Shipyards and steel fabricators weld long straight fillets where a web stands on a flat plate. Done by hand, the weld varies with the welder's pace, and he kneels beside the heat all day. They need a magnetic fillet welding carriage: a small trolley that clings to the plate, follows the web without a track or a steering hand, and carries one MIG torch along the corner at a steady speed.

One person carries it to the seam, sets the torch, starts it and walks beside it. He must be able to correct the wire's place while it welds. The carriage must come off the plate with one hand and stay released until he wants it to hold. It works among spatter, grinding dust and magnetic swarf. Welding current must find no path from the torch into its frame or supply. The operator must be able to stop motion and arc even if the controller fails.

It is a mid-priced workshop tool: cost matters, but not ahead of a steady seam. Processes and suppliers are open.

| Need | Target or limit |
|---|---|
| Volume | 400 a year |
| Travel speed | 150 to 900 mm/min |
| Pull, for trailing leads | 157 N |
| Torch and hose carried | 3 kg |
| Torch shank | round, 16 to 20 mm |
| Torch angle to the plate | 40 to 50° |
| Wire correction, across and up | 45 mm each |
| Hold on thick plate | at least 300 N |
| Hand force to release | at most 80 N |
| Plate | steel, 4 mm or more, up to 80 °C |
| Mass | at most 8.5 kg |
| Size with everything drawn in, along × across × high | at most 320 × 260 × 300 mm |
| Supply | 24 V DC, 25 W, from a double-insulated adapter |

---

**What holds it down, and how it lets go**

The pull comes first. 157 N on wheels of 25 mm radius is 3.9 N m at the axles, and the tyres must pass it on. With 7.3 kg of carriage and 3 kg of torch and hose, weight gives only 101 N, so the magnets decide the grip. Two neodymium blocks of 40 x 30 x 20 mm, opposite poles down and 7 mm above the plate, should see about 0.6 T. Over 2,400 mm² that gives B²A/2μ₀ ≈ 343 N. The wheels then carry 444 N, and 157 N needs a friction of 0.35, which dry rubber on steel should give.

Fixed magnets would have to be torn off by hand against 343 N plus the weight. Electromagnets would compete with the motor for 25 W and let go when a lead breaks. I tilt the permanent magnets away instead. Their middle lies 37 mm from the pivot and the grip 208 mm, so release takes 343 x 37/208 = 61 N, and slightly more for the magnets' own weight. An arm of 159 mm would just meet 80 N, but its grip would stand level with the switches on the control box. At 208 mm it stands above the switches.

The pivot lies on the web side, so the hand pushes toward the web, away from the torch's hose. At full release a sprung hook slides under a pin of the lever. The pin sinks behind a 1 mm lip, so the button alone can't drop the magnets: a hand must first take the load at the grip. A lever that is let go brings about 2 J, which a 6 mm pad of hard NBR is meant to take under its heel.

A 4 mm aluminium belly plate runs 4 mm above the work. It is recessed to a 1 mm skin under the magnets, which hang 2 mm over it. Swarf gathers on this plate and can be wiped off once the magnets are lifted.

**Driving both axles**

The magnets sit slightly forward, so the rear axle gets about 44% of their pull and half the weight, some 200 N. Driven alone it would need a friction of 0.78 and would slip. I therefore join both axles with a 6.35 mm roller chain over equal 12-tooth sprockets. If the front axle took the full 3.9 N m, the chain would see 3,900/12.27 = 318 N, a small part of its 3.5 kN breaking load. A laminate shoe under the upper run takes up wear.

900 mm/min on a 50 mm wheel is 5.7 rpm. A 15 W worm gearmotor, 4,200 rpm and 400:1, turns at 10.5 rpm; gears of 18 and 27 teeth bring that to 7 rpm, or 1,100 mm/min. The axle gets 4.5 N m rated, against 3.9. The motor could peak at 8 N m, but would draw 2 A for it, or 48 W; I limit it to its rated 0.9 A, so 4.5 N m is also the most it gives. The worm also holds the carriage, so there is no brake. A Hall encoder on the motor gives the speed.

The motor is 124 mm long and the bearing walls stand 76 mm apart. Lying down it would take the magnets' place, so it stands upright through the deck into the control box, and its leads never cross a moving joint. A steel lid and a rubber gasket shut the gears off from the electronics.

**Chassis**

The axles must be parallel and all four wheels must touch. I mill the chassis from one piece of 6061 and bore both seats of an axle in one pass. A folded frame would need its bores trued after bending, and a casting needs a pattern and then the same machining; 400 a year doesn't ask for either. The deck is a 136 x 208 x 4 mm laser-cut plate. The wheels stay under it, 14 mm wide, with NBR cured on grooved aluminium hubs. NBR stands 100 °C, and the magnets are a 150 °C grade.

**Following the web**

A sensor and a steered axle would add a second drive. Instead two rollers run on the web, on square bars at the two ends of the chassis. The leading arm, at the control box's end, is set 3 mm shorter than the trailing one over 218 mm, so the carriage points 0.8° into the web and keeps pressing against it. The bars slide out 70 mm and wing screws lock them.

**Placing the wire**

Two equal dovetail slides at right angles share one steel saddle. A body of 95 mm, less a 42 mm saddle and 8 mm for the screw's collar and bush, leaves 45 mm of travel. M8 screws move it 1.25 mm a turn, and at that lead they don't run back. Plain rods in bushes would be cheaper, but I couldn't take up their wear; a brass gib with three screws can be reset.

The slides turn on a post at the front end. With arm and cross slide fully out, 30 N acts 158 mm from the post, or 4.7 N m, which puts 14 MPa in its 15 mm pin. With the magnets released, the torch's middle can stand about 78 mm outside the wheels: 2.3 N m against about 4 N m from the carriage's weight, so it doesn't tip.

The torch lies in a 90° vee under a hinged jaw and tilts from 35 to 60°. A bay in the deck's web side lets it draw back. Laminate insulates it twice, in the post's bush and between slide and arm. The arm's screws end in a steel plate sunk in that second insulator, so none reaches the slide.

**Electrics**

The start and stop button and the direction switch lie in series in the supply of both the motor bridge and the trigger relay. Either one cuts motion and arc without the controller. The circuit floats, and one of the inlet's three pins stays free. Box and panel are laser-cut, powder-coated steel, at this volume without press tools. I buy the gearmotor, chain, bearings, seals, magnets, knobs, switches, connectors and torch.

**Building and servicing it**

Axles, gear and chain go in first, then the wheels. The magnet release is built aside and stands on a plastic block in the chassis until the deck, threaded over the lever, is screwed to it. The motor, lid and belly plate follow, then box, slides, torch and guides. The rear cover opens the electronics; eight screws under the belly open the drive.

**Check against the brief**

- Volume: met by the processes; only the tyres need a mould.
- Speed: the top is met with 1,100 mm/min; steadiness at 150 is to be tested.
- Pull: not shown for the drive: 4.5 N m gives 180 N, and the 23 N to spare must cover rolling, seals and guide rollers. That and the start are to be tested at the 0.9 A limit, with slower gears if it falls short; missed on 4 mm plate; the tyres' grip on oily or scaled plate is to be tested.
- Payload: met, by the post's 14 MPa against a yield of some 240, and by tipping, 2.3 N m against 4; the sag of slides and arm is to be tested.
- Shank: met, 16 to 20 mm. Torch angle: met, 35 to 60°.
- Wire correction: 45 mm on each slide, with nothing to spare for tolerances, so not surely met; bodies and screws must be longer.
- Hold: 343 N is an estimate for cold magnets, to be tested. At 80 °C they lose some 7% of their flux, which leaves 343 x 0.93² = 297 N: missed, so the new magnets must be stronger. Release: met on that estimate with the present magnets, about 61 N plus a little for weight. Latched away, the magnets still pull some 60 N, so the first lift off the plate takes about 130 N, or 160 N with torch and hose. That one hand manages this isn't shown; it is to be tried with the new handle, or the magnets must swing further.
- Plate: 80 °C is met by the tyres and the magnets' grade, but not by the hold. 4 mm is missed: one magnet's flux, 0.72 mWb, would need 4.5 T in a strip of 4 x 40 mm, and steel carries about 2 T. That leaves some 343 x (2/4.5)² = 68 N of hold, to be tested, and the pull would need a friction of 157/169 = 0.93. The magnets need more and narrower poles, still to be sized, which may add mass. On thick plate they must stay under 80 x 208/37 = 450 N, or the release takes more than 80 N.
- Mass: met, estimated at 7.3 kg, which leaves 1.2 kg for the changes below and the new magnets.
- Size: met, 275 x 225 x 260 mm over wing screws, knob and grip.
- Supply: met on estimate. The motor's bridge holds it to 0.9 A, or 21.6 W, at a start or an overload too. That leaves 3.4 W; the display takes 0.2 W, and relay, encoder and controller about 1 W. A start under full pull is to be tested, and the input measured.
- Isolation: met by the layout, with 2 mm of laminate round the post and, at the narrowest, 2 mm of air between the arm and the heads of the insulator's screws. Stop: missed until the box is sealed, since dust can bridge the button. Both go into the final test.
- Cost: not costed.

Some weak spots remain. The slides need oil by hand and have no seals against grinding dust; they must get wipers. The lever passes the box with 1 mm to spare. The stop slot lets the heel sink under 2 mm into the buffer; whether that takes the 2 J, and the buffer's life under a dropped lever, is still to be tested.

Three others must go. The box has open bend reliefs and no sealing grade, so steel dust can bridge the stop button's contacts; it must be sealed and its heating tested. Cover and panel meet their neighbours on bare edges, so edges that can carry a gasket are still to be worked out. The grip is the only handle, so the carriage hangs tilted when carried; the hand then unloads the latch, and a knock on its button can trap fingers underneath. It needs a fixed handle; a place for it, clear of grip, torch and hose and within 300 mm of height, is still to be found. There are no end-of-seam switches, so the operator must stop it; if he is late, it runs off the plate with the arc lit. End switches must cut motor and arc; what they touch at the seam's end, and how their leads enter the box, is still to be worked out.

The model that follows has none of these changes yet. Next:

1. Handle, end switches, sealing, and longer slides with wipers: release waits for them.
2. Magnets for 4 mm plate and for the hold at 80 °C: release waits for these too.
3. Start under full pull at 0.9 A: tested with the first boards.

design.py (build123d, millimetres) builds the pieces and their assembly, and ends with product, the parts list, where each made piece names the folder of its shop programs. Its other words: bodies: what moves as one, the first standing still; joins: how the copies of a body hold; joints: a tree, each at 0 in the pose drawn; stops: copies that meet at the end of a range; couples: gears, screws, belts and cables; followers: pushed along until they touch; rolls: how it runs on the floor; springs: their two ends; cables: drawn only; order: each copy with the way it comes from, and how far; show: about six seconds of the product at work; along: threaded on before the wire is fixed; bends: pressed aside as the other moves; yearly: how many are made in a year; spec: the ratings, loads, sizes and flows of such a product; drives: what moves each axis; tools: tool points with their payload. Part 1 of 4:

FILE: design.py
"""Magnetic fillet welding carriage: x toward the web, y along the travel, z up from the plate."""
from math import acos, asin, atan2, cos, degrees, pi, radians, sin, sqrt, tan

from build123d import *

# ---------------------------------------------------------------- fasteners
PITCH = {3: 0.5, 4: 0.7, 5: 0.8, 6: 1.0, 8: 1.25, 10: 1.5}
TAP_DRILL = {3: 2.5, 4: 3.3, 5: 4.2, 6: 5.0, 8: 6.8, 10: 8.5}
CLEARANCE = {3: 3.4, 4: 4.5, 5: 5.5, 6: 6.6, 8: 8.4, 10: 10.5}
COUNTERBORE = {3: (6.5, 3.5), 4: (7.5, 4.5)}  # diameter, depth
SUNK_HEAD = {4: 9.0}  # ISO 10642
WASHER = {5: (5.3, 10, 1), 6: (6.4, 12, 1.6), 10: (10.5, 20, 2)}  # ISO 7089: bore, outside, thickness
THIN_NUT_T = 4  # ISO 4035, M8
CAP_NUT = {8: (13, 6.4, 12.3, 16, 9.6), 10: (16, 8, 15.2, 20, 12)}  # DIN 1587: flats, hexagon, dome, height, depth
LEAD_IN = 0.4
SEAT_GRIP = 0.01  # ball bearing seats are M7
STRETCH = 0.97  # soft rings and caps are made this much of what they sit on
CLINCH_D = 4.2  # hole for a self-clinching M3 nut

# ---------------------------------------------------------------- chassis and deck
DECK_W, DECK_L, DECK_T, DECK_R = 136, 208, 4, 3
DECK_TOP = 66
CHASSIS_TOP = DECK_TOP - DECK_T
CHASSIS_BOTTOM = 8
CHASSIS_R = 6.5  # inside corners
WALL_IN, WALL_OUT = 38, 46  # the two bearing walls
END_WALL = 12
WELL_R = 26.5  # wheel wells
CHASSIS_TAP = 8.2  # blind threads in the top, whose drills stop short of the wheel wells
MAGNET_BAY = (-63, -39.5, 30)  # outer x, front y, rear y
RIB_Y, RIB_BOTTOM = (40, 48.5), 50  # cross rib under the motor bracket
TORCH_BAY, BAY_X, BAY_Y = 66, 44, -5  # cut-out on the web side that the torch draws back into, square or swivelled
DECK_BAY_X = 41  # the deck is cut back further, for the torch's sleeve
LEDGE, LEDGE_T = (-22.5, 14, 29), 6  # carries the lever's buffer in the magnet bay's rear corner: inner x, front y, rear y
LEDGE_RIM = (2.5, 2)  # keeps the buffer in its place: width, height
UPRIGHT_Y = (-34, 17.5)
UPRIGHT_SCREW_X = (-50, -22, 22)
DECK_SCREWS, DECK_TAP = [(10, -97), (-50, -88)], 7.2
DECK_SLOT = (26.5, 7.2)  # round the lever, under the flap
MOTOR_OPENING = (-37, 23, 43)  # x from, x to, length
FLAP_W, FLAP_Y, FLAP_T = 39, 15.5, 1
BELLY_W, BELLY_T = 102, 4  # shuts drive and magnets off from the work, 4 above it
BELLY_SKIN, BELLY_ROOM, BELLY_R = 1, 2, 4.5  # recesses for magnets and gear: floor, room round them, corners
BELLY_SCREWS = [(s * (WALL_IN + WALL_OUT) / 2, y) for s in (-1, 1) for y in (-94, -48, 48, 94)]
LID_W = 30  # shuts the gears off from the control box
GASKET_T, GASKET_LAP, GASKET_GRIP = 1, 5, 0.2  # round the gearbox: thickness, width on the deck, and how far its edge is drawn into the gearbox

# ---------------------------------------------------------------- travel drive
WHEEL_D, WHEEL_W, RIM_D = 50, 14, 40
AXLE_Z = WHEEL_D / 2
CHAIN_PITCH, ROLLER_D, SPROCKET_TEETH, CHAIN_SPAN = 6.35, 3.3, 12, 22  # ISO 04C
AXLE_Y = CHAIN_PITCH * CHAIN_SPAN / 2
CHAIN_X, CHAIN_H = 33, 6
SPROCKET_R = CHAIN_PITCH / 2 / sin(pi / SPROCKET_TEETH)
SPROCKET_OD, SPROCKET_W, SPROCKET_HUB, SPROCKET_PIN_D = 27, 2.8, (16, 10), 4  # pinned to its axle, it passes through a bearing's seat; its hub clears the chain's plates (ISO 606)
TENSIONER_L, TENSIONER_R, TENSIONER_Z = 74, 5, 27  # a shoe under the chain's upper run: length, corners, height of its screws
TENSIONER_SHOE, TENSIONER_FENCE = (9.5, 10), (2, 18.5, 13.5)  # width, and depth under the screws; the fence toward the magnets, also its height over them
TENSIONER_SCREWS, TENSIONER_LIFT = (-12, 12), 14  # lifted fully, it takes up 5 mm, 1.4% of the chain's length
TENSIONER_PLATE = (40, 37)  # covers the slots at every setting
BEARING = (12, 28, 8)  # F6001
BEARING_FLANGE, BEARING_SEAT = (30.5, 1.5), BEARING[1] - SEAT_GRIP
AXLE_D, AXLE_END_D, SLIP = 12, 10, 0.02
AXLE_SHOULDER = WALL_OUT + BEARING_FLANGE[1] + 0.2
AXLE_END, AXLE_TAP = 61, 11
SUPPORT_RING = (10, 16, 1.2)  # DIN 988 S: spreads the shoulder's load on the hub, and meets only the bearing's inner ring
HUB_BOSS, HUB_RECESS, HUB_NOSE = (20, 4.6), (30, 6), 0.5  # diameter, length
RIM_GROOVE = (4, 1.5)  # keys the tyre against side scrub: width, depth
HUB_L = HUB_BOSS[1] + WHEEL_W
SEAL = (4, 6, 0.2)  # V-20A: section, fitted width (7.5 when free), and how far its lip is drawn into the bearing's face
KEY_SEAT = {3: (1.8, 1.4), 4: (2.5, 1.8)}  # DIN 6885: depth in shaft and hub
WHEEL_KEY, GEAR_KEY = (3, 10), (4, 16)
MODULE, GEAR_TEETH, PINION_TEETH, BACKLASH = 1.25, 27, 18, 0.1
GEAR_W, GEAR_HUB, PINION_HUB = 14, (22, 8), (19, 8)
WHEEL_KEY_X = (AXLE_SHOULDER + AXLE_END) / 2
SPROCKET_X = CHAIN_X + SPROCKET_W / 2
SPROCKET_PIN_X = SPROCKET_X - SPROCKET_W - SPROCKET_HUB[1] / 2
GEAR_X = SPROCKET_X - SPROCKET_W - SPROCKET_HUB[1] - GEAR_HUB[1] - GEAR_W  # the gear's hub stops on the sprocket's
GEAR_KEY_X = GEAR_X + (GEAR_W + GEAR_HUB[1]) / 2
MOTOR_Z = AXLE_Z + MODULE * (GEAR_TEETH + PINION_TEETH) / 2
MOTOR_X = -9.5  # the gearbox's face
MOTOR_RPM, MOTOR_RATIO = 4200, 400
GEARBOX, GEARBOX_R = (40, 26, 20, 38), 4  # width, thickness, below and above the shaft
MOTOR_CAN, ENCODER_CAP = (36, 57), (32, 9)
MOTOR_PILOT, MOTOR_SHAFT = (18, 2), (10, 31)
MOTOR_HOLES = [(x, y) for x in (-12, 12) for y in (-9, 30)]
MOUNT_T, MOUNT_W, MOUNT_SPAN, MOUNT_SHOULDER = 8, 36, (-15, 37), (59, 10)  # motor bracket
MOUNT_SCREW = 25.5

# ---------------------------------------------------------------- magnet release
# The pivot lies on the web side: the grip is pushed toward the web, away from the torch's hose, with 60 N to release the magnets.
PIVOT_X, PIVOT_Z, PIN_SPACING, PIN_D, PIN_PLAY = 15, 41, 28, 10, 0.04
PINS_X = (0, -PIN_SPACING)  # pivot pin and stop pin
LEVER_SWING, LATCHED, OVERRUN = 20, 18, 1.5  # to the stop; where it hangs in the latch; how far the stop slot lets it sink into the buffer
UPRIGHT_T, UPRIGHT_X, UPRIGHT_DROP, UPRIGHT_TAIL = 8, (-71, -38, 11), 10, 14
MAGNET_Y = sum(UPRIGHT_Y) / 2
FLIP_W, FLIP_T, FLIP_X = UPRIGHT_Y[1] - UPRIGHT_Y[0] - UPRIGHT_T - 0.5, 16, (-49, 8)
FLIP_STEP, FLIP_SOLE = -36, 7  # its far end is stepped down to pass under the deck; thickness there and under the screws' heads
MAGNET = (30, 40, 20)  # opposite poles down: 340 N at 7 mm above a thick plate, 60 N when latched away
CROSS_PIN_D = 3
MAGNET_PINS = (-16, 16)  # two pins between the magnets locate them and keep them apart
BACKING, BACKING_X = (2 * MAGNET[0] + CROSS_PIN_D, 42, 6), -37
BACKING_HOLES = [(x, y) for x in (-14, -43) for y in (-10, 10)]
LEVER_Y, LEVER_T, LEVER_W, LEVER_LEAN = 22, 6, 20, 16  # for a sideways pull on the grip
LEVER_X, LEVER_L = -45.5, 190  # where it leaves the deck, and its length from there
LEVER_ROOT, LEVER_ACROSS = (LEVER_X - PIVOT_X, DECK_TOP - PIVOT_Z), LEVER_W / cos(radians(LEVER_LEAN))
LEVER_TOP = (LEVER_ROOT[0] + LEVER_L * sin(radians(LEVER_LEAN)), LEVER_ROOT[1] + LEVER_L * cos(radians(LEVER_LEAN)))
LEVER_FOOT_R, LEVER_CROOK_R, HEEL_L = 9, 5, 25
BUFFER_T, BUFFER_PLAY = 6, 0.3
PIN_START, PIN_SEAT = UPRIGHT_Y[0] - UPRIGHT_T / 2, 4  # both pins are spigoted into bored seats in the lever
PIN_L, PIN_TAP = LEVER_Y + PIN_SEAT - PIN_START, 12
# At full release a sprung hook slides under a pin of the lever, and its button comes out of the chassis' side. The pin sinks behind the hook's lip,
# so that the button goes in again only while a hand on the grip carries the magnets.
LATCH_PIN, LATCH_PIN_AT, LATCH_PIN_GRIP = (8, 16), (-45, -12), 0.02  # ISO 2338, pressed into the lever; from the pivot
LATCH_Y, LATCH_Z, LATCH_T, LATCH_PLAY = 35.75, 52, 6, 0.25  # its middle and the floor of its groove, which the deck closes
LATCH_STROKE, LATCH_SPARE = 9, 1  # out to the hook's seat, and further in than the pin needs
LATCH_BUTTON = (13, 10)  # length, and depth under the groove's floor
HOOK_LIP, HOOK_BACK, HOOK_TOE = 1, 9, 7
POCKET_DRAIN, POCKET_R = 2, 2.6  # room under the button, where dust falls out
LATCH_SPRING = (0.6, 5.6, 13, 30, 15)  # wire, outside, working coils, free and fitted length: 10 N pressed in, 4 N latched
SPRING_BORE, SPRING_DROP = 6, 5.5  # under the groove's floor
GRIP_D, GRIP_NECK, GRIP_L = 23, 19, 75  # so that the lift knob always passes
GRIP_BOLT, GRIP_HEAD, GRIP_THREAD = (10, 93), (13, 5), 26

# ---------------------------------------------------------------- control box
BOX_X, BOX_Y, BOX_W, BOX_D, BOX_H = -2, 29, 140, 70.5, 128
SHEET_T, SHEET_R = 1.5, 1.5
BOX_FLANGE, BOX_FOOT = 12, 23
EAR_Y = SHEET_T + 0.5  # the top flanges run on past their bends, to give the clinch nuts an edge
BOX_SCREWS = [(x, y) for x in (-53, 53) for y in (30, 59)]
LIP_H, LIP_R = 10, 5
COVER_SCREWS = [(x, z) for x in (-64, 64) for z in (14, 114)]
PANEL_W, PANEL_D, PANEL_T, OVERLAY_T = 138, BOX_D, 1.5, 0.5
PANEL_Y, PANEL_Z = BOX_Y + PANEL_D / 2, DECK_TOP + BOX_H
PANEL_SCREWS = [(x, y) for x in (-64, 64) for y in (-28.5, 28.5)]
DIAL_AT, DIRECTION_AT, BUTTON_AT, WELD_AT, DISPLAY_AT = (-43, -1), (-16, -1), (5, 17), (42, 17), (42.5, -15.5)
DIAL_HOLE, TOGGLE_HOLE, BUTTON_HOLE, WINDOW = 7.2, 12.2, 16.2, (14.6, 24)
PANE, PANE_PLAY = (17.6, 27), 0.3  # a clear pane, let into the overlay, keeps grinding dust out
DIAL_SWEEP, TICKS, TICK_R, TICK_L, TICK_W, TICK_DEPTH = 300, 21, 9.5, (2.5, 1.5), 0.2, 0.3
TOGGLE_THROW = 14
POWER_AT, POWER_HOLE = (22, 24), 16.2  # GX16 socket: from the front wall, above the deck
TRIGGER_AT, TRIGGER_HOLE = (32, 19), 12.2  # GX12 socket
SOCKET_FLANGE_T, POWER_BARREL, TRIGGER_BARREL = 1.5, 9.5, 5.5  # M16 x 1 and M12 x 1, for the GX plugs' rings
BOARD_T = 1.6
BOARD = (100, 76)
BOARD_AT, BOARD_STANDOFF = (4, 64), 6
BOARD_HOLES = [(x, y) for x in (-45.5, 45.5) for y in (-33.5, 33.5)]
DISPLAY = (14, 22.5, 7.2)  # three digits of 0.36 inch
DISPLAY_BOARD, DISPLAY_BOARD_AT = (53, 31), (31, -15.5)
DISPLAY_HOLES = [(-22.5, -11.5), (-22.5, 11.5), (22.5, 0)]
BOARD_HOLE_D = 3.2
# JST series: pitch, width beyond the outer pins, depth before and behind the pins, height of the header, height when mated
JST = {"XH": (2.5, 4.9, 3.4, 2.35, 7, 9.8), "PH": (2, 3.9, 2.8, 1.7, 6, 8)}
# series, ways and place on the board; only the two that lie in series in the trigger's loop are alike
PLUGS = {"Power": ("XH", 3, (-10, -30)), "Motor": ("XH", 2, (-20, -7)), "Trigger": ("PH", 2, (-34, -30)), "Encoder": ("PH", 4, (-14, 0)),
         "Dial": ("PH", 3, (-6, 30)), "Switch": ("XH", 5, (-13, 17)), "Display": ("PH", 8, (-28, 30)), "Weld": ("PH", 2, (-43, -19))}
READOUT_PLUG = (-8, 10.5)  # under the display board

# ---------------------------------------------------------------- swivel
POST_X, POST_Y, SWIVEL = -12.5, -111, 10
POST_D, POST_L, POST_HEAD, POST_HEAD_FRONT = 15, 18, (38, 26, 6), 8
POST_SCREWS = [(x, y) for x in (-13.5, 13.5) for y in (1, 12)]
BUSH_D, BUSH_L, BUSH_FLANGE, BUSH_SLIT = 19, 15, (22, 3), 1.5
CLAMP_TOP, CLAMP_T, CLAMP_R, CLAMP_LUG, CLAMP_SLIT = 101, 16, 15, (26, 16), 1.5
PINCH_X = 18.5
CLAMP_LEG = (1, 15)  # front and back of the leg, from the post
CLAMP_LIP_Z, CLAMP_SCREW_Z, CLAMP_SCREW_X = 53, 57.5, 9

# ---------------------------------------------------------------- slides
SLIDE_L, SLIDE_W, SLIDE_T, SLIDE_GAP = 95, 55, 22, 1
SLIDE_BACK = -3  # the cross slide's back, from the post
DOVETAIL, TONGUE_NECK, TONGUE_H, TONGUE_HALF, WAY_PLAY = 60, 12, 13.5, 19.2, 0.05
GIB_T, GIB_ROOM, GIB_DEPTHS, WAY_LAND = 3, 0.25, (0.5, 13.3), 0.45
GIB_SCREW_X, GIB_SCREW_DEPTH, GIB_SCREW_MOUTH = (-28.5, 0, 28.5), 5, 5.2
DIMPLE_D, DIMPLE_TIP = 4.2, 16.2
SCREW_DEPTH, LEAD_D = 6, 8  # the lead screw's axis under the open face
KNOB_PLATE, KNOB_PLATE_R, KNOB_PLATE_EDGE = (58, 24, 11), 3, 0.4
KNOB_PLATE_Z = SLIDE_T + SLIDE_GAP / 2 - KNOB_PLATE[1] / 2
PLATE_SCREWS = [(y, KNOB_PLATE_Z + z) for y in (-24, 24) for z in (-7, 7)]
END_PLATE_T = 2
THRUST_BUSH = (10, 5, 12, 1)  # outside, length, flange, its thickness
BUSH_GRIP = 0.03  # s7 in H7
COLLAR, THREAD_L, RELIEF, KNOB_SEAT, KNOB_FLAT = (12, 7), 74, (6.4, 3), 15, 0.8
JOURNAL_L = KNOB_PLATE[2] + 2 * THRUST_BUSH[3] + 0.2
JOURNAL_D = LEAD_D - 0.04
SADDLE_L, NUT_D, NUT_L, SCREW_WAY = 42, 14, 12.6, 9
KNOB_D, KNOB_HUB, KNOB_H, KNOB_CAP = 39, (20, 13), 14, (13.5, 1.5)
KNOB_GRUB_Z = 5
CROSS_AT, LIFT_AT = 14.5, 5  # the saddle, from the middle of each slide
CROSS_Z = CLAMP_TOP + BUSH_FLANGE[1] + POST_HEAD[2] + SLIDE_W / 2
SADDLE_V = SLIDE_BACK + SLIDE_T + SLIDE_GAP / 2
LIFT_BACK = SADDLE_V + SLIDE_GAP / 2 + SLIDE_T
SLIDE_FREE = (SLIDE_L - SADDLE_L) / 2
SLIDE_STOP = THRUST_BUSH[3] + COLLAR[1]

# ---------------------------------------------------------------- torch mount
PAD = (48, 36, 11)  # insulator between slide and arm
PAD_SCREWS = [(-17, 10), (17, -10)]
NUT_PLATE, NUT_PLATE_PLAY, PAD_FLOOR = (11, 5), 0.2, 3  # steel for the arm's screws, sunk in the insulator and 3 clear of the slide: width, thickness
ARM_Z, ARM_H, ARM_T, ARM_TAIL = 113, 36, 5, -34
ARM_SLOT_X, ARM_SLOT_Z = (-26.5, 51), 10
ARM_SCREWS = [(-8, -ARM_SLOT_Z), (8, ARM_SLOT_Z)]
ARM_HEAD_X, ARM_HEAD_R = 79.5, 25
ARM_HEAD_Z = ARM_H / 2 - ARM_HEAD_R
TILT, TILT_RANGE, LOCK_R = 53, (35, 60), 18.5
TILT_T, TILT_R, TILT_GAP, TILT_LEG, TILT_CORNERS = 5, 6.5, 4, 15, (16, 3)  # for a full M5 thread
VEE_CHAMFER = TILT_R - TILT_GAP  # the block clears the bracket's bend
VEE_L, VEE_W, VEE_Z = 30, 42, (-19, -2)
TILT_PIVOT = (12, -6)  # along and above the torch, from the clamp's upper end
TILT_LOCK = (TILT_PIVOT[0] + LOCK_R * cos(radians(TILT)), TILT_PIVOT[1] + LOCK_R * sin(radians(TILT)))
TILT_FACE = -(VEE_W / 2 + TILT_GAP + TILT_T)
VEE_SCREWS = [(6, -7), (24, 7)]
TORCH_D, TORCH_TOP, TORCH_TIP = 16, -103, 115
VEE_APEX = TORCH_D / 2 * sqrt(2)
HINGE_AT, HINGE_LUG, SWING_AT, CLAMP_PIN_D = (-16, 5), (10, 10, 9), (14.5, -7.5), 4
BOLT_SLOT, BOLT_SLOT_END, BOLT_SLOT_FLOOR = 8.6, 7.5, -14
JAW_TOP, JAW_UNDER, JAW_EAR, JAW_KNEE, JAW_FORK = 14, 4.5, (1, 9.5), -8, (10.6, -6.5, 3)
JAW_SEAT_R, JAW_BEARS = 11, 65  # a round seat for torches of 16 to 20, and where it bears on the smallest
SWING_L, SWING_EYE, SWING_THREAD = 57, 4.5, 34
HANDWHEEL, HANDWHEEL_HUB = (40, 8), (16, 6)
KNURL_TEETH, KNURL_DEPTH = 80, 0.25

# ---------------------------------------------------------------- guide arms and shield
BAR, BAR_L, BAR_Z, BAR_PLAY, BAR_TAP = 10, 136, 47, 0.1, 14
BAR_END = (87, 84)  # the leading arm is set shorter
BAR_Y = DECK_L / 2 + BAR / 2
BLOCK, BLOCK_X = (40, 18, 25), 41
BLOCK_SCREWS = [(x, z) for x in (-13, 13) for z in (-8, 8)]
ANGLE_W, ANGLE_T, ANGLE_R, ANGLE_H, ANGLE_FOOT, ANGLE_Z = 25, 4, 4, 50, 28, 22
ANGLE_CORNERS = (2, 8)  # at the top and the toe
ANGLE_SLOT = (19, 42)
ROLLER_X = 18
ROLLER_DISC, ROLLER_HUB, ROLLER_LIP = (36, 4), (27, 9), 19
ROLLER_BEARING = (8, 22, 7)  # 608
ROLLER_SEAT = ROLLER_BEARING[1] - SEAT_GRIP
SPINDLE_HEAD, SPINDLE_FLATS, SPINDLE_L, SPINDLE_THREAD = (12, 3), 10, 29, 20
ROLLER_SPACER = (12, 4)
HOOD_L, HOOD_W, HOOD_H, HOOD_TONGUE, HOOD_BLEND = 48, 23, 18, (33, 4), 2
HOOD_BACK = ANGLE_T + 0.3 - ROLLER_X  # the bracket's leg keeps the hood from turning
SHIELD_Z, SHIELD_R = (6, DECK_TOP), 8
SHIELD_GAP = 1  # from each end to the guide bar that slides past it
SHIELD_BOLT_Y, SHIELD_BOLT_Z, SHIELD_SLOT = 70, 57, 3
SHIELD_FLAP = (TORCH_BAY - 8, 27, 37, 35)  # width, foot, lean, length

UP = (Align.CENTER, Align.CENTER, Align.MIN)
DOWN = (Align.CENTER, Align.CENTER, Align.MAX)
PX, NX, PY, NY, PZ, NZ = (1, 0, 0), (-1, 0, 0), (0, 1, 0), (0, -1, 0), (0, 0, 1), (0, 0, -1)


# ================================================================ features
def at(points, normal=PZ):
    """Places on a face, with z pointing out of it."""
    return [Location(Plane(p, z_dir=normal)) for p in points]


def polar(r, angle):
    return r * cos(radians(angle)), r * sin(radians(angle))


def drilled(places, d, depth, point=False):
    with Locations(*places):
        Cylinder(d / 2, depth, align=DOWN, mode=Mode.SUBTRACT)
        if point:
            with Locations((0, 0, -depth)):
                Cone(0, d / 2, d / 2 / tan(radians(59)), align=DOWN, mode=Mode.SUBTRACT)


def tapped(places, size, depth):
    """A blind thread, drilled three pitches deeper."""
    drilled(places, size, depth)
    drilled(places, TAP_DRILL[size], depth + 3 * PITCH[size], point=True)


def coned(places, inner, outer):
    with Locations(*places):
        Cone(inner / 2, outer / 2, (outer - inner) / 2, align=DOWN, mode=Mode.SUBTRACT)


def countersunk(places, size, depth):
    drilled(places, CLEARANCE[size], depth)
    coned(places, CLEARANCE[size], SUNK_HEAD[size])


def counterbored(places, size, depth):
    drilled(places, CLEARANCE[size], depth)
    drilled(places, *COUNTERBORE[size])


def reamed(places, d, depth):
    drilled(places, d, depth)
    coned(places, d, d + 2 * LEAD_IN)


def block(x, y, z, mode=Mode.ADD):
    with Locations((sum(x) / 2, sum(y) / 2, sum(z) / 2)):
        Box(abs(x[1] - x[0]), abs(y[1] - y[0]), abs(z[1] - z[0]), mode=mode)


def outline(corners, plane=Plane.XY):
    """A closed sketch through (x, y) or (x, y, corner radius)."""
    with BuildSketch(plane) as sketch:
        with BuildLine():
            Polyline(*[c[:2] for c in corners], close=True)
        make_face()
        for x, y, r in (c for c in corners if len(c) > 2):
            fillet(sketch.vertices().sort_by_distance((x, y, 0))[0], r)
    return sketch.sketch


def turned(profile, mode=Mode.ADD):
    """Revolves (radius, z) corners about z."""
    revolve(outline(profile, Plane.XZ), Axis.Z, mode=mode)


def sleeve(bore, outside, z0, z1):
    turned([(bore / 2, z0), (outside / 2, z0), (outside / 2, z1), (bore / 2, z1)])


def hexagon(flats, z0, z1, mode=Mode.ADD):
    extrude(outline([polar(flats / sqrt(3), 60 * k) for k in range(6)], Plane.XY.offset(z0)), z1 - z0, dir=PZ, mode=mode)


def keyway(bore, key, length):
    block((0, bore / 2 + KEY_SEAT[key][1]), (-key / 2, key / 2), (0, length), Mode.SUBTRACT)


def key_seat(shaft, key, z):
    with BuildSketch(Plane((shaft / 2, 0, z), x_dir=PZ, z_dir=PX)) as seat:
        SlotOverall(key[1], key[0])
    extrude(seat.sketch, -KEY_SEAT[key[0]][0], mode=Mode.SUBTRACT)


def bore_profile(d, z0, z1):
    """A bore with a lead-in at both ends, from z1 back to z0."""
    return [(d / 2 + LEAD_IN, z1), (d / 2, z1 - LEAD_IN), (d / 2, z0 + LEAD_IN), (d / 2 + LEAD_IN, z0)]


def involute(teeth):
    """A spur gear's outline, 20 degrees, with a tooth on +x."""
    pitch = MODULE * teeth / 2
    base, tip, root = pitch * cos(radians(20)), pitch + MODULE, pitch - 1.25 * MODULE
    roll = lambda r: degrees(tan(acos(base / r)) - acos(base / r))
    half = lambda r: 90 / teeth - degrees(BACKLASH / 2 / pitch) + roll(pitch) - roll(max(r, base))
    start = max(base, root)
    radii = (start, (start + tip) / 2, tip)
    with BuildSketch() as sketch:
        with BuildLine():
            for a in (360 / teeth * k for k in range(teeth)):
                for side in (-1, 1):
                    ThreePointArc(*[polar(r, a + side * half(r)) for r in radii])
                    if start > root:
                        Line(polar(root, a + side * half(root)), polar(start, a + side * half(start)))
                ThreePointArc(polar(tip, a - half(tip)), polar(tip, a), polar(tip, a + half(tip)))
                ThreePointArc(polar(root, a + half(root)), polar(root, a + 180 / teeth), polar(root, a + 360 / teeth - half(root)))
        make_face()
    return sketch.sketch


def bent(corners, t, r, plane):
    """The section of a strip bent square: corners run along its outside, with the metal on their left."""
    ways = [(Vector(b) - Vector(a)).normalized() for a, b in zip(corners, corners[1:])]
    lefts = [Vector(-w.Y, w.X) * t for w in ways]
    shifts = [lefts[0], *(a + b for a, b in zip(lefts, lefts[1:])), lefts[-1]]
    inner = [(c[0] + s.X, c[1] + s.Y) for c, s in zip(corners, shifts)]
    rounded = lambda line, radius: [line[0], *((*c, radius) for c in line[1:-1]), line[-1]]
    return outline(rounded(corners, r + t) + rounded(inner, r)[::-1], plane)


# ================================================================ chassis
BOX_FOOT_HOLES = [(BOX_X + x, BOX_Y + y) for x, y in BOX_SCREWS]
MOUNT_HOLES = [(MOTOR_X + MOUNT_T / 2, AXLE_Y + s * MOUNT_SCREW) for s in (-1, 1)]
LID_X = MOTOR_X + MOUNT_T + LID_W / 2
LID_HOLES = [(LID_X, y) for _, y in MOUNT_HOLES]
UPRIGHT_HOLES = [(x, UPRIGHT_Y[0]) for x in UPRIGHT_SCREW_X] + [(x, UPRIGHT_Y[1]) for x in UPRIGHT_SCREW_X[1:]]


def deck_corners(width=DECK_W, bay=BAY_X):
    x, y, front, rear = width / 2, DECK_L / 2, BAY_Y - TORCH_BAY / 2, BAY_Y + TORCH_BAY / 2
    return [(-x, -y, DECK_R), (x, -y, DECK_R), (x, front), (bay, front, CHASSIS_R), (bay, rear, CHASSIS_R), (x, rear), (x, y, DECK_R), (-x, y, DECK_R)]


def chassis_bay(rear):
    """The room for axles and magnets, from the front wall back to rear."""
    x, front, back = MAGNET_BAY
    end, r = DECK_L / 2 - END_WALL, CHASSIS_R
    tail = [(WALL_IN, rear, r), (-WALL_IN, rear, r), (-WALL_IN, back, 1)]
    return [(-WALL_IN, -end, r), (WALL_IN, -end, r), *tail, (x, back, r), (x, front, r), (-WALL_IN, front, 1)]


def drive_bay():
    end, r = DECK_L / 2 - END_WALL, CHASSIS_R
    return [(-WALL_IN, RIB_Y[1], r), (WALL_IN, RIB_Y[1], r), (WALL_IN, end, r), (-WALL_IN, end, r)]


def tensioner_slots():
    with BuildSketch(Plane.YZ.offset(BAY_X)) as slots:
        with Locations(*[(MAGNET_Y + y, TENSIONER_Z + TENSIONER_LIFT / 2) for y in TENSIONER_SCREWS]):
            SlotCenterToCenter(TENSIONER_LIFT, CLEARANCE[5], rotation=90)
    return slots.sketch


def buffer_ledge():
    (x, _, back), (inner, front, rear), r = MAGNET_BAY, LEDGE, CHASSIS_R
    return [(x - 1, front - 2 * r), (x, front - 2 * r), (x, front, r), (inner, front, r + LEDGE_RIM[0]), (inner, rear),
            (-WALL_IN, rear, r), (-WALL_IN, back + 2 * r), (x - 1, back + 2 * r)]


def buffer_seat(play=0.0):
    """Its corners against the bay's walls and the ledge's rim."""
    x, back, r = MAGNET_BAY[0] + play, MAGNET_BAY[2] - play, CHASSIS_R - play
    inner, front = LEDGE[0] - LEDGE_RIM[0] - play, LEDGE[1] + LEDGE_RIM[0] + play
    return [(x, back, r), (x, front, r), (inner, front, r), (inner, back)]


LATCH_WAY = [LATCH_Y + s * (LATCH_T / 2 + LATCH_PLAY) for s in (-1, 1)]
POCKET_X = LATCH_BUTTON[0] - DECK_W / 2


def button_pocket():
    (front, rear), low, high = LATCH_WAY, LATCH_Z - LATCH_BUTTON[1] - POCKET_DRAIN, DECK_TOP
    return outline([(front, low, POCKET_R), (rear, low, POCKET_R), (rear, high), (front, high)], Plane.YZ.offset(POCKET_X))


def make_chassis():
    height, side, end = CHASSIS_TOP - CHASSIS_BOTTOM, DECK_W / 2, DECK_L / 2
    under, top = Plane.XY.offset(CHASSIS_BOTTOM), Plane.XY.offset(CHASSIS_TOP)
    with BuildPart() as chassis:
        extrude(outline(deck_corners(), under), height, dir=PZ)
        extrude(outline(chassis_bay(end - END_WALL), under), RIB_BOTTOM - CHASSIS_BOTTOM, dir=PZ, mode=Mode.SUBTRACT)
        for bay in (chassis_bay(RIB_Y[0]), drive_bay()):
            extrude(outline(bay, top), CHASSIS_TOP - RIB_BOTTOM, dir=NZ, mode=Mode.SUBTRACT)
        extrude(outline(buffer_ledge(), under), LEDGE_T + LEDGE_RIM[1], dir=PZ)
        *seat, (inner, back) = buffer_seat()
        mouth = [(inner, RIB_Y[0]), (-WALL_IN, RIB_Y[0]), (-WALL_IN, back, 1)]
        extrude(outline(seat + mouth, under.offset(LEDGE_T)), LEDGE_RIM[1], dir=PZ, mode=Mode.SUBTRACT)
        block((-side, CHASSIS_R - WALL_IN), LATCH_WAY, (LATCH_Z, CHASSIS_TOP), Mode.SUBTRACT)
        extrude(button_pocket(), LATCH_BUTTON[0], dir=NX, mode=Mode.SUBTRACT)
        drilled(at([(POCKET_X, LATCH_Y, LATCH_Z - SPRING_DROP)], NX), SPRING_BORE, LATCH_SPRING[4] - LATCH_SPARE)
        for s in (-1, 1):
            for y in (-AXLE_Y, AXLE_Y):
                drilled(at([(s * side, y, AXLE_Z)], (s, 0, 0)), 2 * WELL_R, side - WALL_OUT)
                block((s * WALL_OUT, s * side), (y - WELL_R, y + WELL_R), (0, AXLE_Z), Mode.SUBTRACT)
                reamed(at([(s * WALL_OUT, y, AXLE_Z)], (s, 0, 0)), BEARING_SEAT, WALL_OUT - WALL_IN)  # F6001 seat
            tapped(at([(BLOCK_X + x, s * end, BAR_Z + z) for x, z in BLOCK_SCREWS], (0, s, 0)), 3, 6.5)
        drilled(at([(POST_X + s * CLAMP_SCREW_X, -end, CLAMP_SCREW_Z) for s in (-1, 1)], NY), 5, END_WALL)
        tapped(at([(side, s * SHIELD_BOLT_Y, SHIELD_BOLT_Z) for s in (-1, 1)], PX), 6, 11)
        extrude(tensioner_slots(), BAY_X - WALL_IN, dir=NX, mode=Mode.SUBTRACT)
        tapped(at([(*p, CHASSIS_TOP) for p in (MOUNT_HOLES[1], LID_HOLES[1], *DECK_SCREWS, *BOX_FOOT_HOLES)]), 4, CHASSIS_TAP)
        drilled(at([(*p, CHASSIS_TOP) for p in (MOUNT_HOLES[0], LID_HOLES[0])]), 4, CHASSIS_TOP - RIB_BOTTOM)
        tapped(at([(*p, CHASSIS_BOTTOM) for p in BELLY_SCREWS], NZ), 4, DECK_TAP)
    return chassis.part


def belly_recesses():
    """Under the magnets, and under the axle's gear, where it holds the grease."""
    with BuildSketch(Plane.XY.offset(BELLY_T)) as recesses:
        for place, size in (((PIVOT_X + BACKING_X, MAGNET_Y), (BACKING[0] + BELLY_ROOM, MAGNET[1])), ((GEAR_X + GEAR_W / 2, AXLE_Y), (GEAR_W, GEAR_W))):
            with Locations(place):
                RectangleRounded(*[v + 2 * BELLY_ROOM for v in size], BELLY_R)
    return recesses.sketch


def make_belly_plate():
    """Aluminium, which the magnets pull through; their beard of swarf is wiped off it when they are released."""
    x, side, wing = BELLY_W / 2, DECK_W / 2, AXLE_Y - WELL_R
    with BuildPart() as plate:
        extrude(outline(deck_corners(BELLY_W) + [(-x, wing, 2), (-side, wing, DECK_R), (-side, -wing, DECK_R), (-x, -wing, 2)]), BELLY_T, dir=PZ)
        extrude(belly_recesses(), BELLY_T - BELLY_SKIN, dir=NZ, mode=Mode.SUBTRACT)
        countersunk(at([(*p, 0) for p in BELLY_SCREWS], NZ), 4, BELLY_T)
    return plate.part


def make_deck():
    x0, x1, length = MOTOR_OPENING
    with BuildPart() as deck:
        extrude(outline(deck_corners(bay=DECK_BAY_X)), DECK_T, dir=PZ)
        with BuildSketch():
            with Locations(((x0 + x1) / 2, AXLE_Y)):
                RectangleRounded(x1 - x0, length, 3)
            with Locations((LEVER_X, LEVER_Y + LEVER_T / 2)):
                RectangleRounded(*DECK_SLOT, 1)
        extrude(amount=DECK_T, mode=Mode.SUBTRACT)
        countersunk(at([(*p, DECK_T) for p in UPRIGHT_HOLES + DECK_SCREWS]), 4, DECK_T)
        drilled(at([(*p, DECK_T) for p in BOX_FOOT_HOLES + MOUNT_HOLES + LID_HOLES]), CLEARANCE[4], DECK_T)
    return deck.part


def make_gear_lid():
    with BuildPart() as lid:
        with BuildSketch():
            RectangleRounded(LID_W, MOUNT_SHOULDER[0], 1)
        extrude(amount=SHEET_T)
        drilled(at([(0, s * MOUNT_SCREW, SHEET_T) for s in (-1, 1)]), CLEARANCE[4], SHEET_T)
    return lid.part


def make_gearbox_gasket():
    """Lies on the deck round three sides of the gearbox; its ends meet the motor bracket, on x = 0."""
    width, thick = GEARBOX[:2]
    back, half = MOTOR_OPENING[0] - MOTOR_X - GASKET_LAP, MOTOR_OPENING[2] / 2 + GASKET_LAP
    with BuildPart() as gasket:
        extrude(outline([(0, -half), (0, half), (back, half, 3), (back, -half, 3)]), GASKET_T, dir=PZ)
        with BuildSketch():
            with Locations((-thick / 2, 0)):
                RectangleRounded(thick - 2 * GASKET_GRIP, width - 2 * GASKET_GRIP, GEARBOX_R - GASKET_GRIP)
            Rectangle(2 * GEARBOX_R, width - GEARBOX_R / 2)
        extrude(amount=GASKET_T, mode=Mode.SUBTRACT)
    return gasket.part


def make_lever_flap():
    """Wipes the lever, whose curved neck fills it all through the stroke."""
    left, middle, half = -DECK_W / 2, LEVER_X + FLAP_T / 2 * tan(radians(LEVER_LEAN)), LEVER_ACROSS / 2
    front, rear = LEVER_Y, BOX_Y - 0.2
    with BuildPart() as flap:
        extrude(outline([(left, FLAP_Y, 1), (left + FLAP_W, FLAP_Y, 1), (left + FLAP_W, rear), (middle + half, rear), (middle + half, front),
                         (middle - half, front), (middle - half, rear), (left, rear)]), FLAP_T, dir=PZ)
    return flap.part


SHIELD_SLIT = 2


def make_spatter_shield():
    """Stands in y and z, with its inner face on x = 0."""
    width, foot, lean, length = SHIELD_FLAP
    low, high = SHIELD_Z
    with BuildPart() as shield:
        with BuildSketch(Plane.YZ) as face:
            with Locations((0, (low + high) / 2)):
                RectangleRounded(DECK_L - 2 * SHIELD_GAP, high - low, SHIELD_R)
            with Locations((BAY_Y, foot)):
                Rectangle(width + 2 * SHIELD_SLIT, high, align=(Align.CENTER, Align.MIN), mode=Mode.SUBTRACT)
            fillet(face.vertices().filter_by(lambda v: abs(v.Y - high) < 0.1 and abs(v.X) < width), 5)
            with Locations(*[(BAY_Y + s * (width + SHIELD_SLIT) / 2, foot) for s in (-1, 1)]):
                SlotOverall(2 * SHIELD_SLIT + 1, SHIELD_SLIT, rotation=90, mode=Mode.SUBTRACT)
            with Locations(*[(s * SHIELD_BOLT_Y, SHIELD_BOLT_Z) for s in (-1, 1)]):
                SlotCenterToCenter(SHIELD_SLOT, CLEARANCE[6], rotation=90, mode=Mode.SUBTRACT)
        extrude(amount=SHEET_T)
        front, rear = BAY_Y - width / 2, BAY_Y + width / 2
        root = outline([(0, front), (SHEET_T, front), (SHEET_T, rear), (0, rear)], Plane.XY.offset(foot))
        knee = Axis((-SHEET_R, 0, foot), NY)
        revolve(root, knee, lean)
        extrude(root.rotate(knee, lean), length, dir=(-sin(radians(lean)), 0, cos(radians(lean))))
    return shield.part


# ================================================================ travel drive
def axle_profile(stock=0.0):
    """One half, from its end to the middle; stock is left on the seats for grinding."""
    end, body, seat = (AXLE_END_D - SLIP) / 2 + stock, (AXLE_D - SLIP) / 2 + stock, AXLE_D / 2 + stock
    inner = AXLE_SHOULDER - BEARING[2] - 1
    return [(end - 0.5, AXLE_END), (end, AXLE_END - 0.5), (end, AXLE_SHOULDER), (seat - 0.3, AXLE_SHOULDER), (seat, AXLE_SHOULDER - 0.3), (seat, inner), (body, inner - 1)]


def make_axle():
    half = axle_profile()
    with BuildPart() as axle:
        turned([(0, AXLE_END), *half, *[(r, -z) for r, z in half[::-1]], (0, -AXLE_END)])
        for s in (-1, 1):
            tapped(at([(0, 0, s * AXLE_END)], (0, 0, s)), 4, AXLE_TAP)
            key_seat(AXLE_END_D, WHEEL_KEY, s * WHEEL_KEY_X)
        drilled(at([(AXLE_D / 2, 0, SPROCKET_PIN_X)], PX), SPROCKET_PIN_D, AXLE_D)
        key_seat(AXLE_D, GEAR_KEY, GEAR_KEY_X)
    return axle.part


HUB_FLOOR = HUB_L - HUB_RECESS[1]
HUB_INSIDE = [(HUB_RECESS[0] / 2 + 1, HUB_L), (HUB_RECESS[0] / 2, HUB_L - 1), (HUB_RECESS[0] / 2, HUB_FLOOR), *bore_profile(AXLE_END_D, 0, HUB_FLOOR)]
GROOVE_D, GROOVE_Z = RIM_D - 2 * RIM_GROOVE[1], [HUB_L - (WHEEL_W + s * RIM_GROOVE[0]) / 2 for s in (1, -1)]
RIM = [(RIM_D / 2, HUB_BOSS[1]), (RIM_D / 2, GROOVE_Z[0]), *[(GROOVE_D / 2, z) for z in GROOVE_Z], (RIM_D / 2, GROOVE_Z[1]), (RIM_D / 2, HUB_L)]
HUB_OUTSIDE = [(HUB_BOSS[0] / 2 - HUB_NOSE, 0), (HUB_BOSS[0] / 2, HUB_NOSE), (HUB_BOSS[0] / 2, HUB_BOSS[1]), *RIM]


def make_wheel_hub():
    with BuildPart() as hub:
        turned(HUB_OUTSIDE + HUB_INSIDE)
        keyway(AXLE_END_D, WHEEL_KEY[0], HUB_L)
    return hub.part


def make_tyre():
    with BuildPart() as tyre:
        turned([(WHEEL_D / 2, HUB_BOSS[1], 1.5), (WHEEL_D / 2, HUB_L, 1.5), *RIM[::-1]])
    return tyre.part


def blank_profile(outside, width, hub):
    """A toothed wheel's blank, from the hub's end to the flat side."""
    r, top = hub[0] / 2, width + hub[1]
    return [(r - 0.5, top), (r, top - 0.5), (r, width), (outside / 2, width), (outside / 2, 0)]


def toothed_wheel(teeth, width, hub, bore):
    top = width + hub[1]
    with BuildPart() as wheel:
        extrude(teeth, width, dir=PZ)
        turned([(0, width), (0, top), *blank_profile(0, width, hub)[:3]])
        turned([(0, 0), (0, top), *bore_profile(bore, 0, top)], Mode.SUBTRACT)
    return wheel.part


def keyed_gear(teeth, hub, bore, key):
    with BuildPart() as gear:
        add(toothed_wheel(involute(teeth), GEAR_W, hub, bore))
        keyway(bore, key, GEAR_W + hub[1])
        drilled(at([(-hub[0] / 2, 0, GEAR_W + hub[1] / 2)], NX), 4, hub[0] / 2)
    return gear.part


def make_axle_gear():
    return keyed_gear(GEAR_TEETH, GEAR_HUB, AXLE_D, GEAR_KEY[0])


def make_motor_pinion():
    return keyed_gear(PINION_TEETH, PINION_HUB, MOTOR_SHAFT[0], WHEEL_KEY[0])


def sprocket_outline():
    """Roller seats, with flanks struck from the neighbouring rollers; a seat lies on +x."""
    step, seat = 360 / SPROCKET_TEETH, ROLLER_D / 2 + 0.05
    flank = CHAIN_PITCH - seat
    here, there = Vector(SPROCKET_R, 0), Vector(polar(SPROCKET_R, step))
    foot = here + (there - here).normalized() * seat
    tip = Vector(polar(SPROCKET_OD / 2, step - degrees(acos((SPROCKET_R**2 + SPROCKET_OD**2 / 4 - flank**2) / (SPROCKET_R * SPROCKET_OD)))))
    middle = there + ((foot + tip) / 2 - there).normalized() * flank
    turn = lambda p, a, side=1: Vector(p.X, side * p.Y).rotate(Axis.Z, a)
    with BuildSketch() as sketch:
        with BuildLine():
            for a in (step * k for k in range(SPROCKET_TEETH)):
                ThreePointArc(turn(foot, a, -1), polar(SPROCKET_R - seat, a), turn(foot, a))
                for side in (-1, 1):
                    ThreePointArc(*[turn(p, a, side) for p in (foot, middle, tip)])
                ThreePointArc(turn(tip, a), polar(SPROCKET_OD / 2, a + step / 2), turn(tip, a + step, -1))
        make_face()
    return sketch.sketch


def make_sprocket():
    with BuildPart() as sprocket:
        add(toothed_wheel(sprocket_outline(), SPROCKET_W, SPROCKET_HUB, AXLE_D))
        drilled(at([(SPROCKET_HUB[0] / 2, 0, SPROCKET_X - SPROCKET_PIN_X)], PX), SPROCKET_PIN_D, SPROCKET_HUB[0])
    return sprocket.part


def make_chain():
    half, inside, plate = SPROCKET_TEETH // 2, 1.6, 1.6
    wrap = [polar(SPROCKET_R, 180 * k / half - 90) for k in range(half)]
    run = [(AXLE_Y + x, y) for x, y in wrap] + [(AXLE_Y - CHAIN_PITCH * k, SPROCKET_R) for k in range(CHAIN_SPAN)]
    with BuildPart() as chain:
        with BuildSketch(Plane.XY.offset(inside), Plane.XY.offset(-inside - plate)):
            SlotCenterToCenter(2 * AXLE_Y, 2 * SPROCKET_R + CHAIN_H)
            SlotCenterToCenter(2 * AXLE_Y, 2 * SPROCKET_R - CHAIN_H, mode=Mode.SUBTRACT)
        extrude(amount=plate)
        with Locations(*run, *[(-x, -y) for x, y in run]):
            Cylinder(ROLLER_D / 2, 2 * inside + plate)
    return chain.part


def tensioner_outline(below, above):
    x = TENSIONER_L / 2
    return outline([(-x, -below, TENSIONER_R), (x, -below, TENSIONER_R), (x, above, TENSIONER_R), (-x, above, TENSIONER_R)])


def make_chain_tensioner():
    """Lies on z = 0 against the chassis' wall, between the chain's runs; y is up."""
    (width, below), (fence, *span) = TENSIONER_SHOE, TENSIONER_FENCE
    with BuildPart() as shoe:
        extrude(tensioner_outline(below, AXLE_Z + SPROCKET_R - CHAIN_H / 2 - TENSIONER_Z), width, dir=PZ)
        extrude(Pos(0, 0, width) * tensioner_outline(*span), fence, dir=PZ)
        drilled(at([(x, 0, 0) for x in TENSIONER_SCREWS], NZ), 5, width + fence)
    return shoe.part


def make_tensioner_plate():
    with BuildPart() as plate:
        with BuildSketch():
            RectangleRounded(*TENSIONER_PLATE, 2)
        extrude(amount=SHEET_T)
        drilled(at([(x, 0, SHEET_T) for x in TENSIONER_SCREWS]), CLEARANCE[5], SHEET_T)
    return plate.part


def make_motor_bracket():
    """Lies in x and y round the motor's shaft; y is up."""
    half, wide = MOUNT_W / 2, MOUNT_SHOULDER[0] / 2
    low, high = MOUNT_SPAN
    seat = DECK_TOP - MOTOR_Z
    top = seat + MOUNT_SHOULDER[1]
    side = [(half, low, 3), (half, seat, 3), (wide, seat), (wide, top), (half, top, 3), (half, high, 3)]
    with BuildPart() as bracket:
        extrude(outline(side + [(-c[0], *c[1:]) for c in side[::-1]]), MOUNT_T, dir=PZ)
        reamed(at([(0, 0, 0)], NZ), MOTOR_PILOT[0], MOUNT_T)
        countersunk(at([(*p, MOUNT_T) for p in MOTOR_HOLES]), 4, MOUNT_T)
        drilled(at([(s * MOUNT_SCREW, top, MOUNT_T / 2) for s in (-1, 1)], PY), CLEARANCE[4], MOUNT_SHOULDER[1])
    return bracket.part


OUTLET = (GEARBOX[3] + MOTOR_CAN[1] + ENCODER_CAP[1] / 2, 6)  # the terminal block on the encoder cap: height, face
MOTOR_TERMINALS = (-3.5, -1.3, 3.2)  # the two poles and the encoder's cable


def make_gearmotor():
    width, thick, below, above = GEARBOX
    with BuildPart() as motor:
        block((-width / 2, width / 2), (-below, above), (-thick, 0))
        fillet(motor.edges().filter_by(Axis.Y), GEARBOX_R)
        Cylinder(MOTOR_PILOT[0] / 2 - 0.01, MOTOR_PILOT[1], align=UP)
        with Locations(*at([(0, above, -thick / 2)], PY)):
            Cylinder(MOTOR_CAN[0] / 2, MOTOR_CAN[1], align=UP)
            Cylinder(ENCODER_CAP[0] / 2, MOTOR_CAN[1] + ENCODER_CAP[1], align=UP)
        block((-6, 6), (OUTLET[0] - 3, OUTLET[0] + 3), (0, OUTLET[1]))
        drilled(at([(0, 0, MOTOR_PILOT[1])]), MOTOR_SHAFT[0] + 0.04, 22)
        drilled(at([(*p, 0) for p in MOTOR_HOLES]), 4, 10)
    return motor.part


def make_gearmotor_shaft():
    r, length = (MOTOR_SHAFT[0] - SLIP) / 2, MOTOR_SHAFT[1]
    with BuildPart() as shaft:
        turned([(0, -19.9), (r, -19.9), (r, length - 0.5), (r - 0.5, length), (0, length)])
        key_seat(MOTOR_SHAFT[0], WHEEL_KEY, GEAR_KEY_X - MOTOR_X)
    return shaft.part

# ================================================================ magnet release
def make_upright():
    """Lies in x and y round the pivot; y is up."""
    tail, knee, head = UPRIGHT_X
    top = CHASSIS_TOP - PIVOT_Z
    with BuildPart() as upright:
        extrude(outline([(tail, top - UPRIGHT_TAIL, 3), (knee, -UPRIGHT_DROP, 10), (head, -UPRIGHT_DROP, 5), (head, top), (tail, top)]), UPRIGHT_T, dir=PZ)
        reamed(at([(0, 0, UPRIGHT_T)]), PIN_D, UPRIGHT_T)
        extrude(stop_slot(), UPRIGHT_T, dir=PZ, mode=Mode.SUBTRACT)
        tapped(at([(x - PIVOT_X, top, UPRIGHT_T / 2) for x in UPRIGHT_SCREW_X], PY), 4, DECK_TAP)
    return upright.part


def arc_slot(radius, start, sweep, width):
    with BuildSketch() as slot:
        with BuildLine(mode=Mode.PRIVATE):
            path = CenterArc((0, 0), radius, start, sweep)
        SlotArc(path, width)
    return slot.sketch


def stop_slot():
    """Its upper end stops the release; its lower end keeps the magnets off the belly plate if the buffer is worn."""
    width = PIN_D + 0.6
    spare = degrees((width - PIN_D + PIN_PLAY) / 2 / PIN_SPACING)
    return arc_slot(PIN_SPACING, 180 - LEVER_SWING + spare, LEVER_SWING + OVERRUN - 2 * spare, width)


def make_flip_plate():
    h = FLIP_T / 2
    with BuildPart() as plate:
        block(FLIP_X, (-FLIP_W / 2, FLIP_W / 2), (-h, h))
        block((FLIP_X[0], FLIP_STEP), (-FLIP_W / 2, FLIP_W / 2), (FLIP_SOLE - h, h), Mode.SUBTRACT)
        reamed(at([(x, -FLIP_W / 2, 0) for x in PINS_X], NY), PIN_D, FLIP_W)
        drilled(at([(x, 0, h) for x in PINS_X]), CROSS_PIN_D, FLIP_T)
        screws = at([(*p, h) for p in BACKING_HOLES])
        drilled(screws, CLEARANCE[4], FLIP_T)
        drilled(screws, COUNTERBORE[4][0], FLIP_T - FLIP_SOLE)
    return plate.part


def make_backing_plate():
    with BuildPart() as plate:
        with BuildSketch():
            RectangleRounded(*BACKING[:2], 2)
        extrude(amount=BACKING[2])
        drilled(at([(x - BACKING_X, y, BACKING[2]) for x, y in BACKING_HOLES]), 4, BACKING[2])
        drilled(at([(0, y, BACKING[2]) for y in MAGNET_PINS]), CROSS_PIN_D, BACKING[2])
    return plate.part


def make_magnet():
    with BuildPart() as magnet:
        Box(*MAGNET, align=DOWN)
        chamfer(magnet.edges(), 0.5)
    return magnet.part


PIN_HOLE_Z = MAGNET_Y - PIN_START
PIN_PROFILE = [((PIN_D - PIN_PLAY) / 2 - c, z) for c, z in ((0.3, PIN_L), (0, PIN_L - 0.3), (0, 0.6), (0.6, 0))]


def make_lever_pin():
    with BuildPart() as pin:
        turned([(0, PIN_L), *PIN_PROFILE, (0, 0)])
        tapped(at([(0, 0, PIN_L)]), 6, PIN_TAP)
        drilled(at([(PIN_D / 2, 0, PIN_HOLE_Z)], PX), CROSS_PIN_D, PIN_D)
    return pin.part


HEEL_Z = CHASSIS_BOTTOM + LEDGE_T + BUFFER_T - PIVOT_Z
LATCH_PIN_HOLE = LATCH_PIN[0] - LATCH_PIN_GRIP


def make_lever():
    """Lies in x and y round the pivot; y is up. Under the deck its neck is curved about the pivot, and ends in a heel that stands on the buffer."""
    r, top, across = LEVER_FOOT_R, Vector(LEVER_TOP), Vector(polar(LEVER_W / 2, -LEVER_LEAN))
    outer, inner = (Vector(LEVER_ROOT) + Vector(s * LEVER_ACROSS / 2, 0) for s in (-1, 1))
    heel = Vector(-sqrt(outer.length**2 - HEEL_Z**2), HEEL_Z)
    sole = heel + Vector(HEEL_L, 0)
    toe = sole.normalized().rotate(Axis.Z, degrees(acos(r / sole.length))) * r
    instep = Vector(-PIN_SPACING - r * tan(radians(LEVER_SWING / 2)), r)  # from here to the crook it lies level when released
    crook = Vector(polar(inner.length, 180 + LEVER_SWING - degrees(asin((PIN_SPACING * sin(radians(LEVER_SWING)) + r) / inner.length))))
    with BuildPart() as lever:
        with BuildSketch() as shape:
            with BuildLine():
                Line(outer, top - across)
                ThreePointArc(top - across, top + Vector(-across.Y, across.X), top + across)
                Line(top + across, inner)
                RadiusArc(crook, inner, inner.length)
                Polyline(crook, instep, (0, r))
                ThreePointArc((0, r), (r, 0), toe)
                Polyline(toe, sole, heel)
                RadiusArc(heel, outer, outer.length)
            make_face()
            for corner, radius in ((crook, LEVER_CROOK_R), (instep, r), (sole, r), (heel, 2)):
                fillet(shape.vertices().sort_by_distance(corner)[0], radius)
        extrude(amount=LEVER_T, dir=PZ)
        pins = at([(x, 0, LEVER_T) for x in PINS_X])
        drilled(pins, CLEARANCE[6], LEVER_T)
        reamed(pins, PIN_D, PIN_SEAT)
        reamed(at([(*LATCH_PIN_AT, LEVER_T)]), LATCH_PIN_HOLE, LEVER_T)
        drilled(at([(*LEVER_TOP, LEVER_T)]), CLEARANCE[GRIP_BOLT[0]], LEVER_T)
    return lever.part


def make_lever_buffer():
    with BuildPart() as buffer:
        extrude(outline(buffer_seat(BUFFER_PLAY)), BUFFER_T, dir=PZ)
    return buffer.part


def latch_pin_at(swing):
    """The pin's middle, from the chassis' outer face and the floor of the latch's groove."""
    return Vector(PIVOT_X + DECK_W / 2, PIVOT_Z - LATCH_Z) + Vector(LATCH_PIN_AT).rotate(Axis.Z, -swing)


def make_latch():
    """Lies in x and y, pressed in; y is up. Until the magnets are released, the hook's long front edge rides on the pin."""
    (length, drop), r, top = LATCH_BUTTON, LATCH_PIN[0] / 2, CHASSIS_TOP - LATCH_Z - LATCH_PLAY
    rest, seat = latch_pin_at(0), latch_pin_at(LATCHED) + Vector(LATCH_STROKE, 0)
    face, front, back = -LATCH_SPARE, rest.X + r, seat.X + r + LATCH_PLAY + HOOK_BACK
    floor, toe = seat.Y - r, rest.Y - r
    with BuildPart() as latch:
        with BuildSketch():
            add(outline([(face, top, 1.5), (face, -drop, 1.5), (face + length, -drop), (face + length, 0), (seat.X, 0), (seat.X, floor + HOOK_LIP),
                         (front, floor + HOOK_LIP), (front, toe, 2), (front + HOOK_TOE, toe, 2), (back, floor - r, 6), (back, top, 4)]))
            with Locations((seat.X, floor / 2)):
                SlotOverall(-floor, 2 * (r + LATCH_PLAY), rotation=90, mode=Mode.SUBTRACT)
        extrude(amount=LATCH_T, dir=PZ)
    return latch.part


def make_latch_spring():
    wire, outside, _, _, fitted = LATCH_SPRING
    return make_ring(outside - 2 * wire, outside, fitted)


def make_grip():
    bore, r = CLEARANCE[GRIP_BOLT[0]] / 2, GRIP_D / 2
    with BuildPart() as grip:
        turned([(bore, 0), (GRIP_NECK / 2, 0), (r, 32, 400), (r, GRIP_L, 1.5), (bore, GRIP_L)])
    return grip.part


def make_grip_bolt():
    head, high = GRIP_HEAD
    with BuildPart() as bolt:
        turned([*shank(*GRIP_BOLT), (head / 2, 0), (head / 2, high, 0.8), (0, high)])
        hexagon(6, 1.5, high, Mode.SUBTRACT)
    return bolt.part


# ================================================================ control box
def make_control_box():
    """Stands on z = 0 with its front on y = 0: front and side walls, with flanges for deck, panel and cover."""
    x, t, r, bend = BOX_W / 2, SHEET_T, SHEET_R, SHEET_T + SHEET_R
    with BuildPart() as box:
        walls = [(BOX_FLANGE - x, BOX_D), (-x, BOX_D), (-x, 0), (x, 0), (x, BOX_D), (x - BOX_FLANGE, BOX_D)]
        extrude(bent(walls, t, r, Plane.XY.offset(bend)), BOX_H - 2 * bend, dir=PZ)
        block((bend - x, x - bend), (0, t), (0, BOX_H))
        for s in (-1, 1):
            side = [(s * (x - BOX_FOOT), 0), (s * x, 0), (s * x, BOX_H), (s * (x - BOX_FLANGE), BOX_H)][::s]
            extrude(bent(side, t, r, Plane.XZ.offset(-bend)), BOX_D - 2 * bend, dir=PY)
            block((s * (x - BOX_FLANGE), s * (x - bend)), (EAR_Y, BOX_D - 0.3), (BOX_H - t, BOX_H))
        drilled(at([(*p, t) for p in BOX_SCREWS]), CLEARANCE[4], t)
        drilled(at([(u, v + PANEL_D / 2, BOX_H) for u, v in PANEL_SCREWS]), CLINCH_D, t)
        drilled(at([(u, BOX_D, v) for u, v in COVER_SCREWS], PY), CLINCH_D, t)
        drilled(at([(-x, *POWER_AT)], NX), POWER_HOLE, t)
        drilled(at([(x, *TRIGGER_AT)], PX), TRIGGER_HOLE, t)
    return box.part


def make_box_cover():
    """The outer wall; it rises past the panel as a guard."""
    x, top = BOX_W / 2, BOX_H + LIP_H
    with BuildPart() as cover:
        extrude(outline([(-x, 0, 1), (x, 0, 1), (x, top, LIP_R), (-x, top, LIP_R)]), SHEET_T, dir=PZ)
        drilled(at([(*p, SHEET_T) for p in COVER_SCREWS]), CLEARANCE[3], SHEET_T)
    return cover.part


DISPLAY_STANDOFFS = [(DISPLAY_BOARD_AT[0] + x, DISPLAY_BOARD_AT[1] + y) for x, y in DISPLAY_HOLES]


def panel_outline(window):
    with BuildSketch() as sketch:
        RectangleRounded(PANEL_W, PANEL_D, 2)
        for places, d in ((PANEL_SCREWS, CLEARANCE[3]), ([DIAL_AT], DIAL_HOLE), ([DIRECTION_AT, WELD_AT], TOGGLE_HOLE), ([BUTTON_AT], BUTTON_HOLE)):
            with Locations(*places):
                Circle(d / 2, mode=Mode.SUBTRACT)
        with Locations(DISPLAY_AT):
            RectangleRounded(*window, 0.6, mode=Mode.SUBTRACT)
    return sketch.sketch


def make_panel():
    with BuildPart() as panel:
        extrude(panel_outline(WINDOW), PANEL_T)
    return panel.part


def dial_ticks():
    angles = [DIAL_SWEEP * (k / (TICKS - 1) - 0.5) for k in range(TICKS)]
    return [[Vector(DIAL_AT) + Vector(polar(r, a)) for r in (TICK_R, TICK_R + TICK_L[k % 2])] for k, a in enumerate(angles)]


def make_panel_overlay():
    with BuildPart() as overlay:
        extrude(panel_outline(PANE), OVERLAY_T)
        with BuildSketch(Plane.XY.offset(OVERLAY_T)):
            for a, b in dial_ticks():
                with Locations((a + b) / 2):
                    Rectangle((b - a).length, TICK_W, rotation=degrees(atan2((b - a).Y, (b - a).X)))
            add(Pos(*DIAL_AT) * arc_slot(TICK_R, -DIAL_SWEEP / 2, DIAL_SWEEP, TICK_W))
        extrude(amount=-TICK_DEPTH, mode=Mode.SUBTRACT)
    return overlay.part


def make_display_pane():
    with BuildPart() as pane:
        with BuildSketch():
            RectangleRounded(*[size - PANE_PLAY for size in PANE], 0.6)
        extrude(amount=OVERLAY_T)
    return pane.part
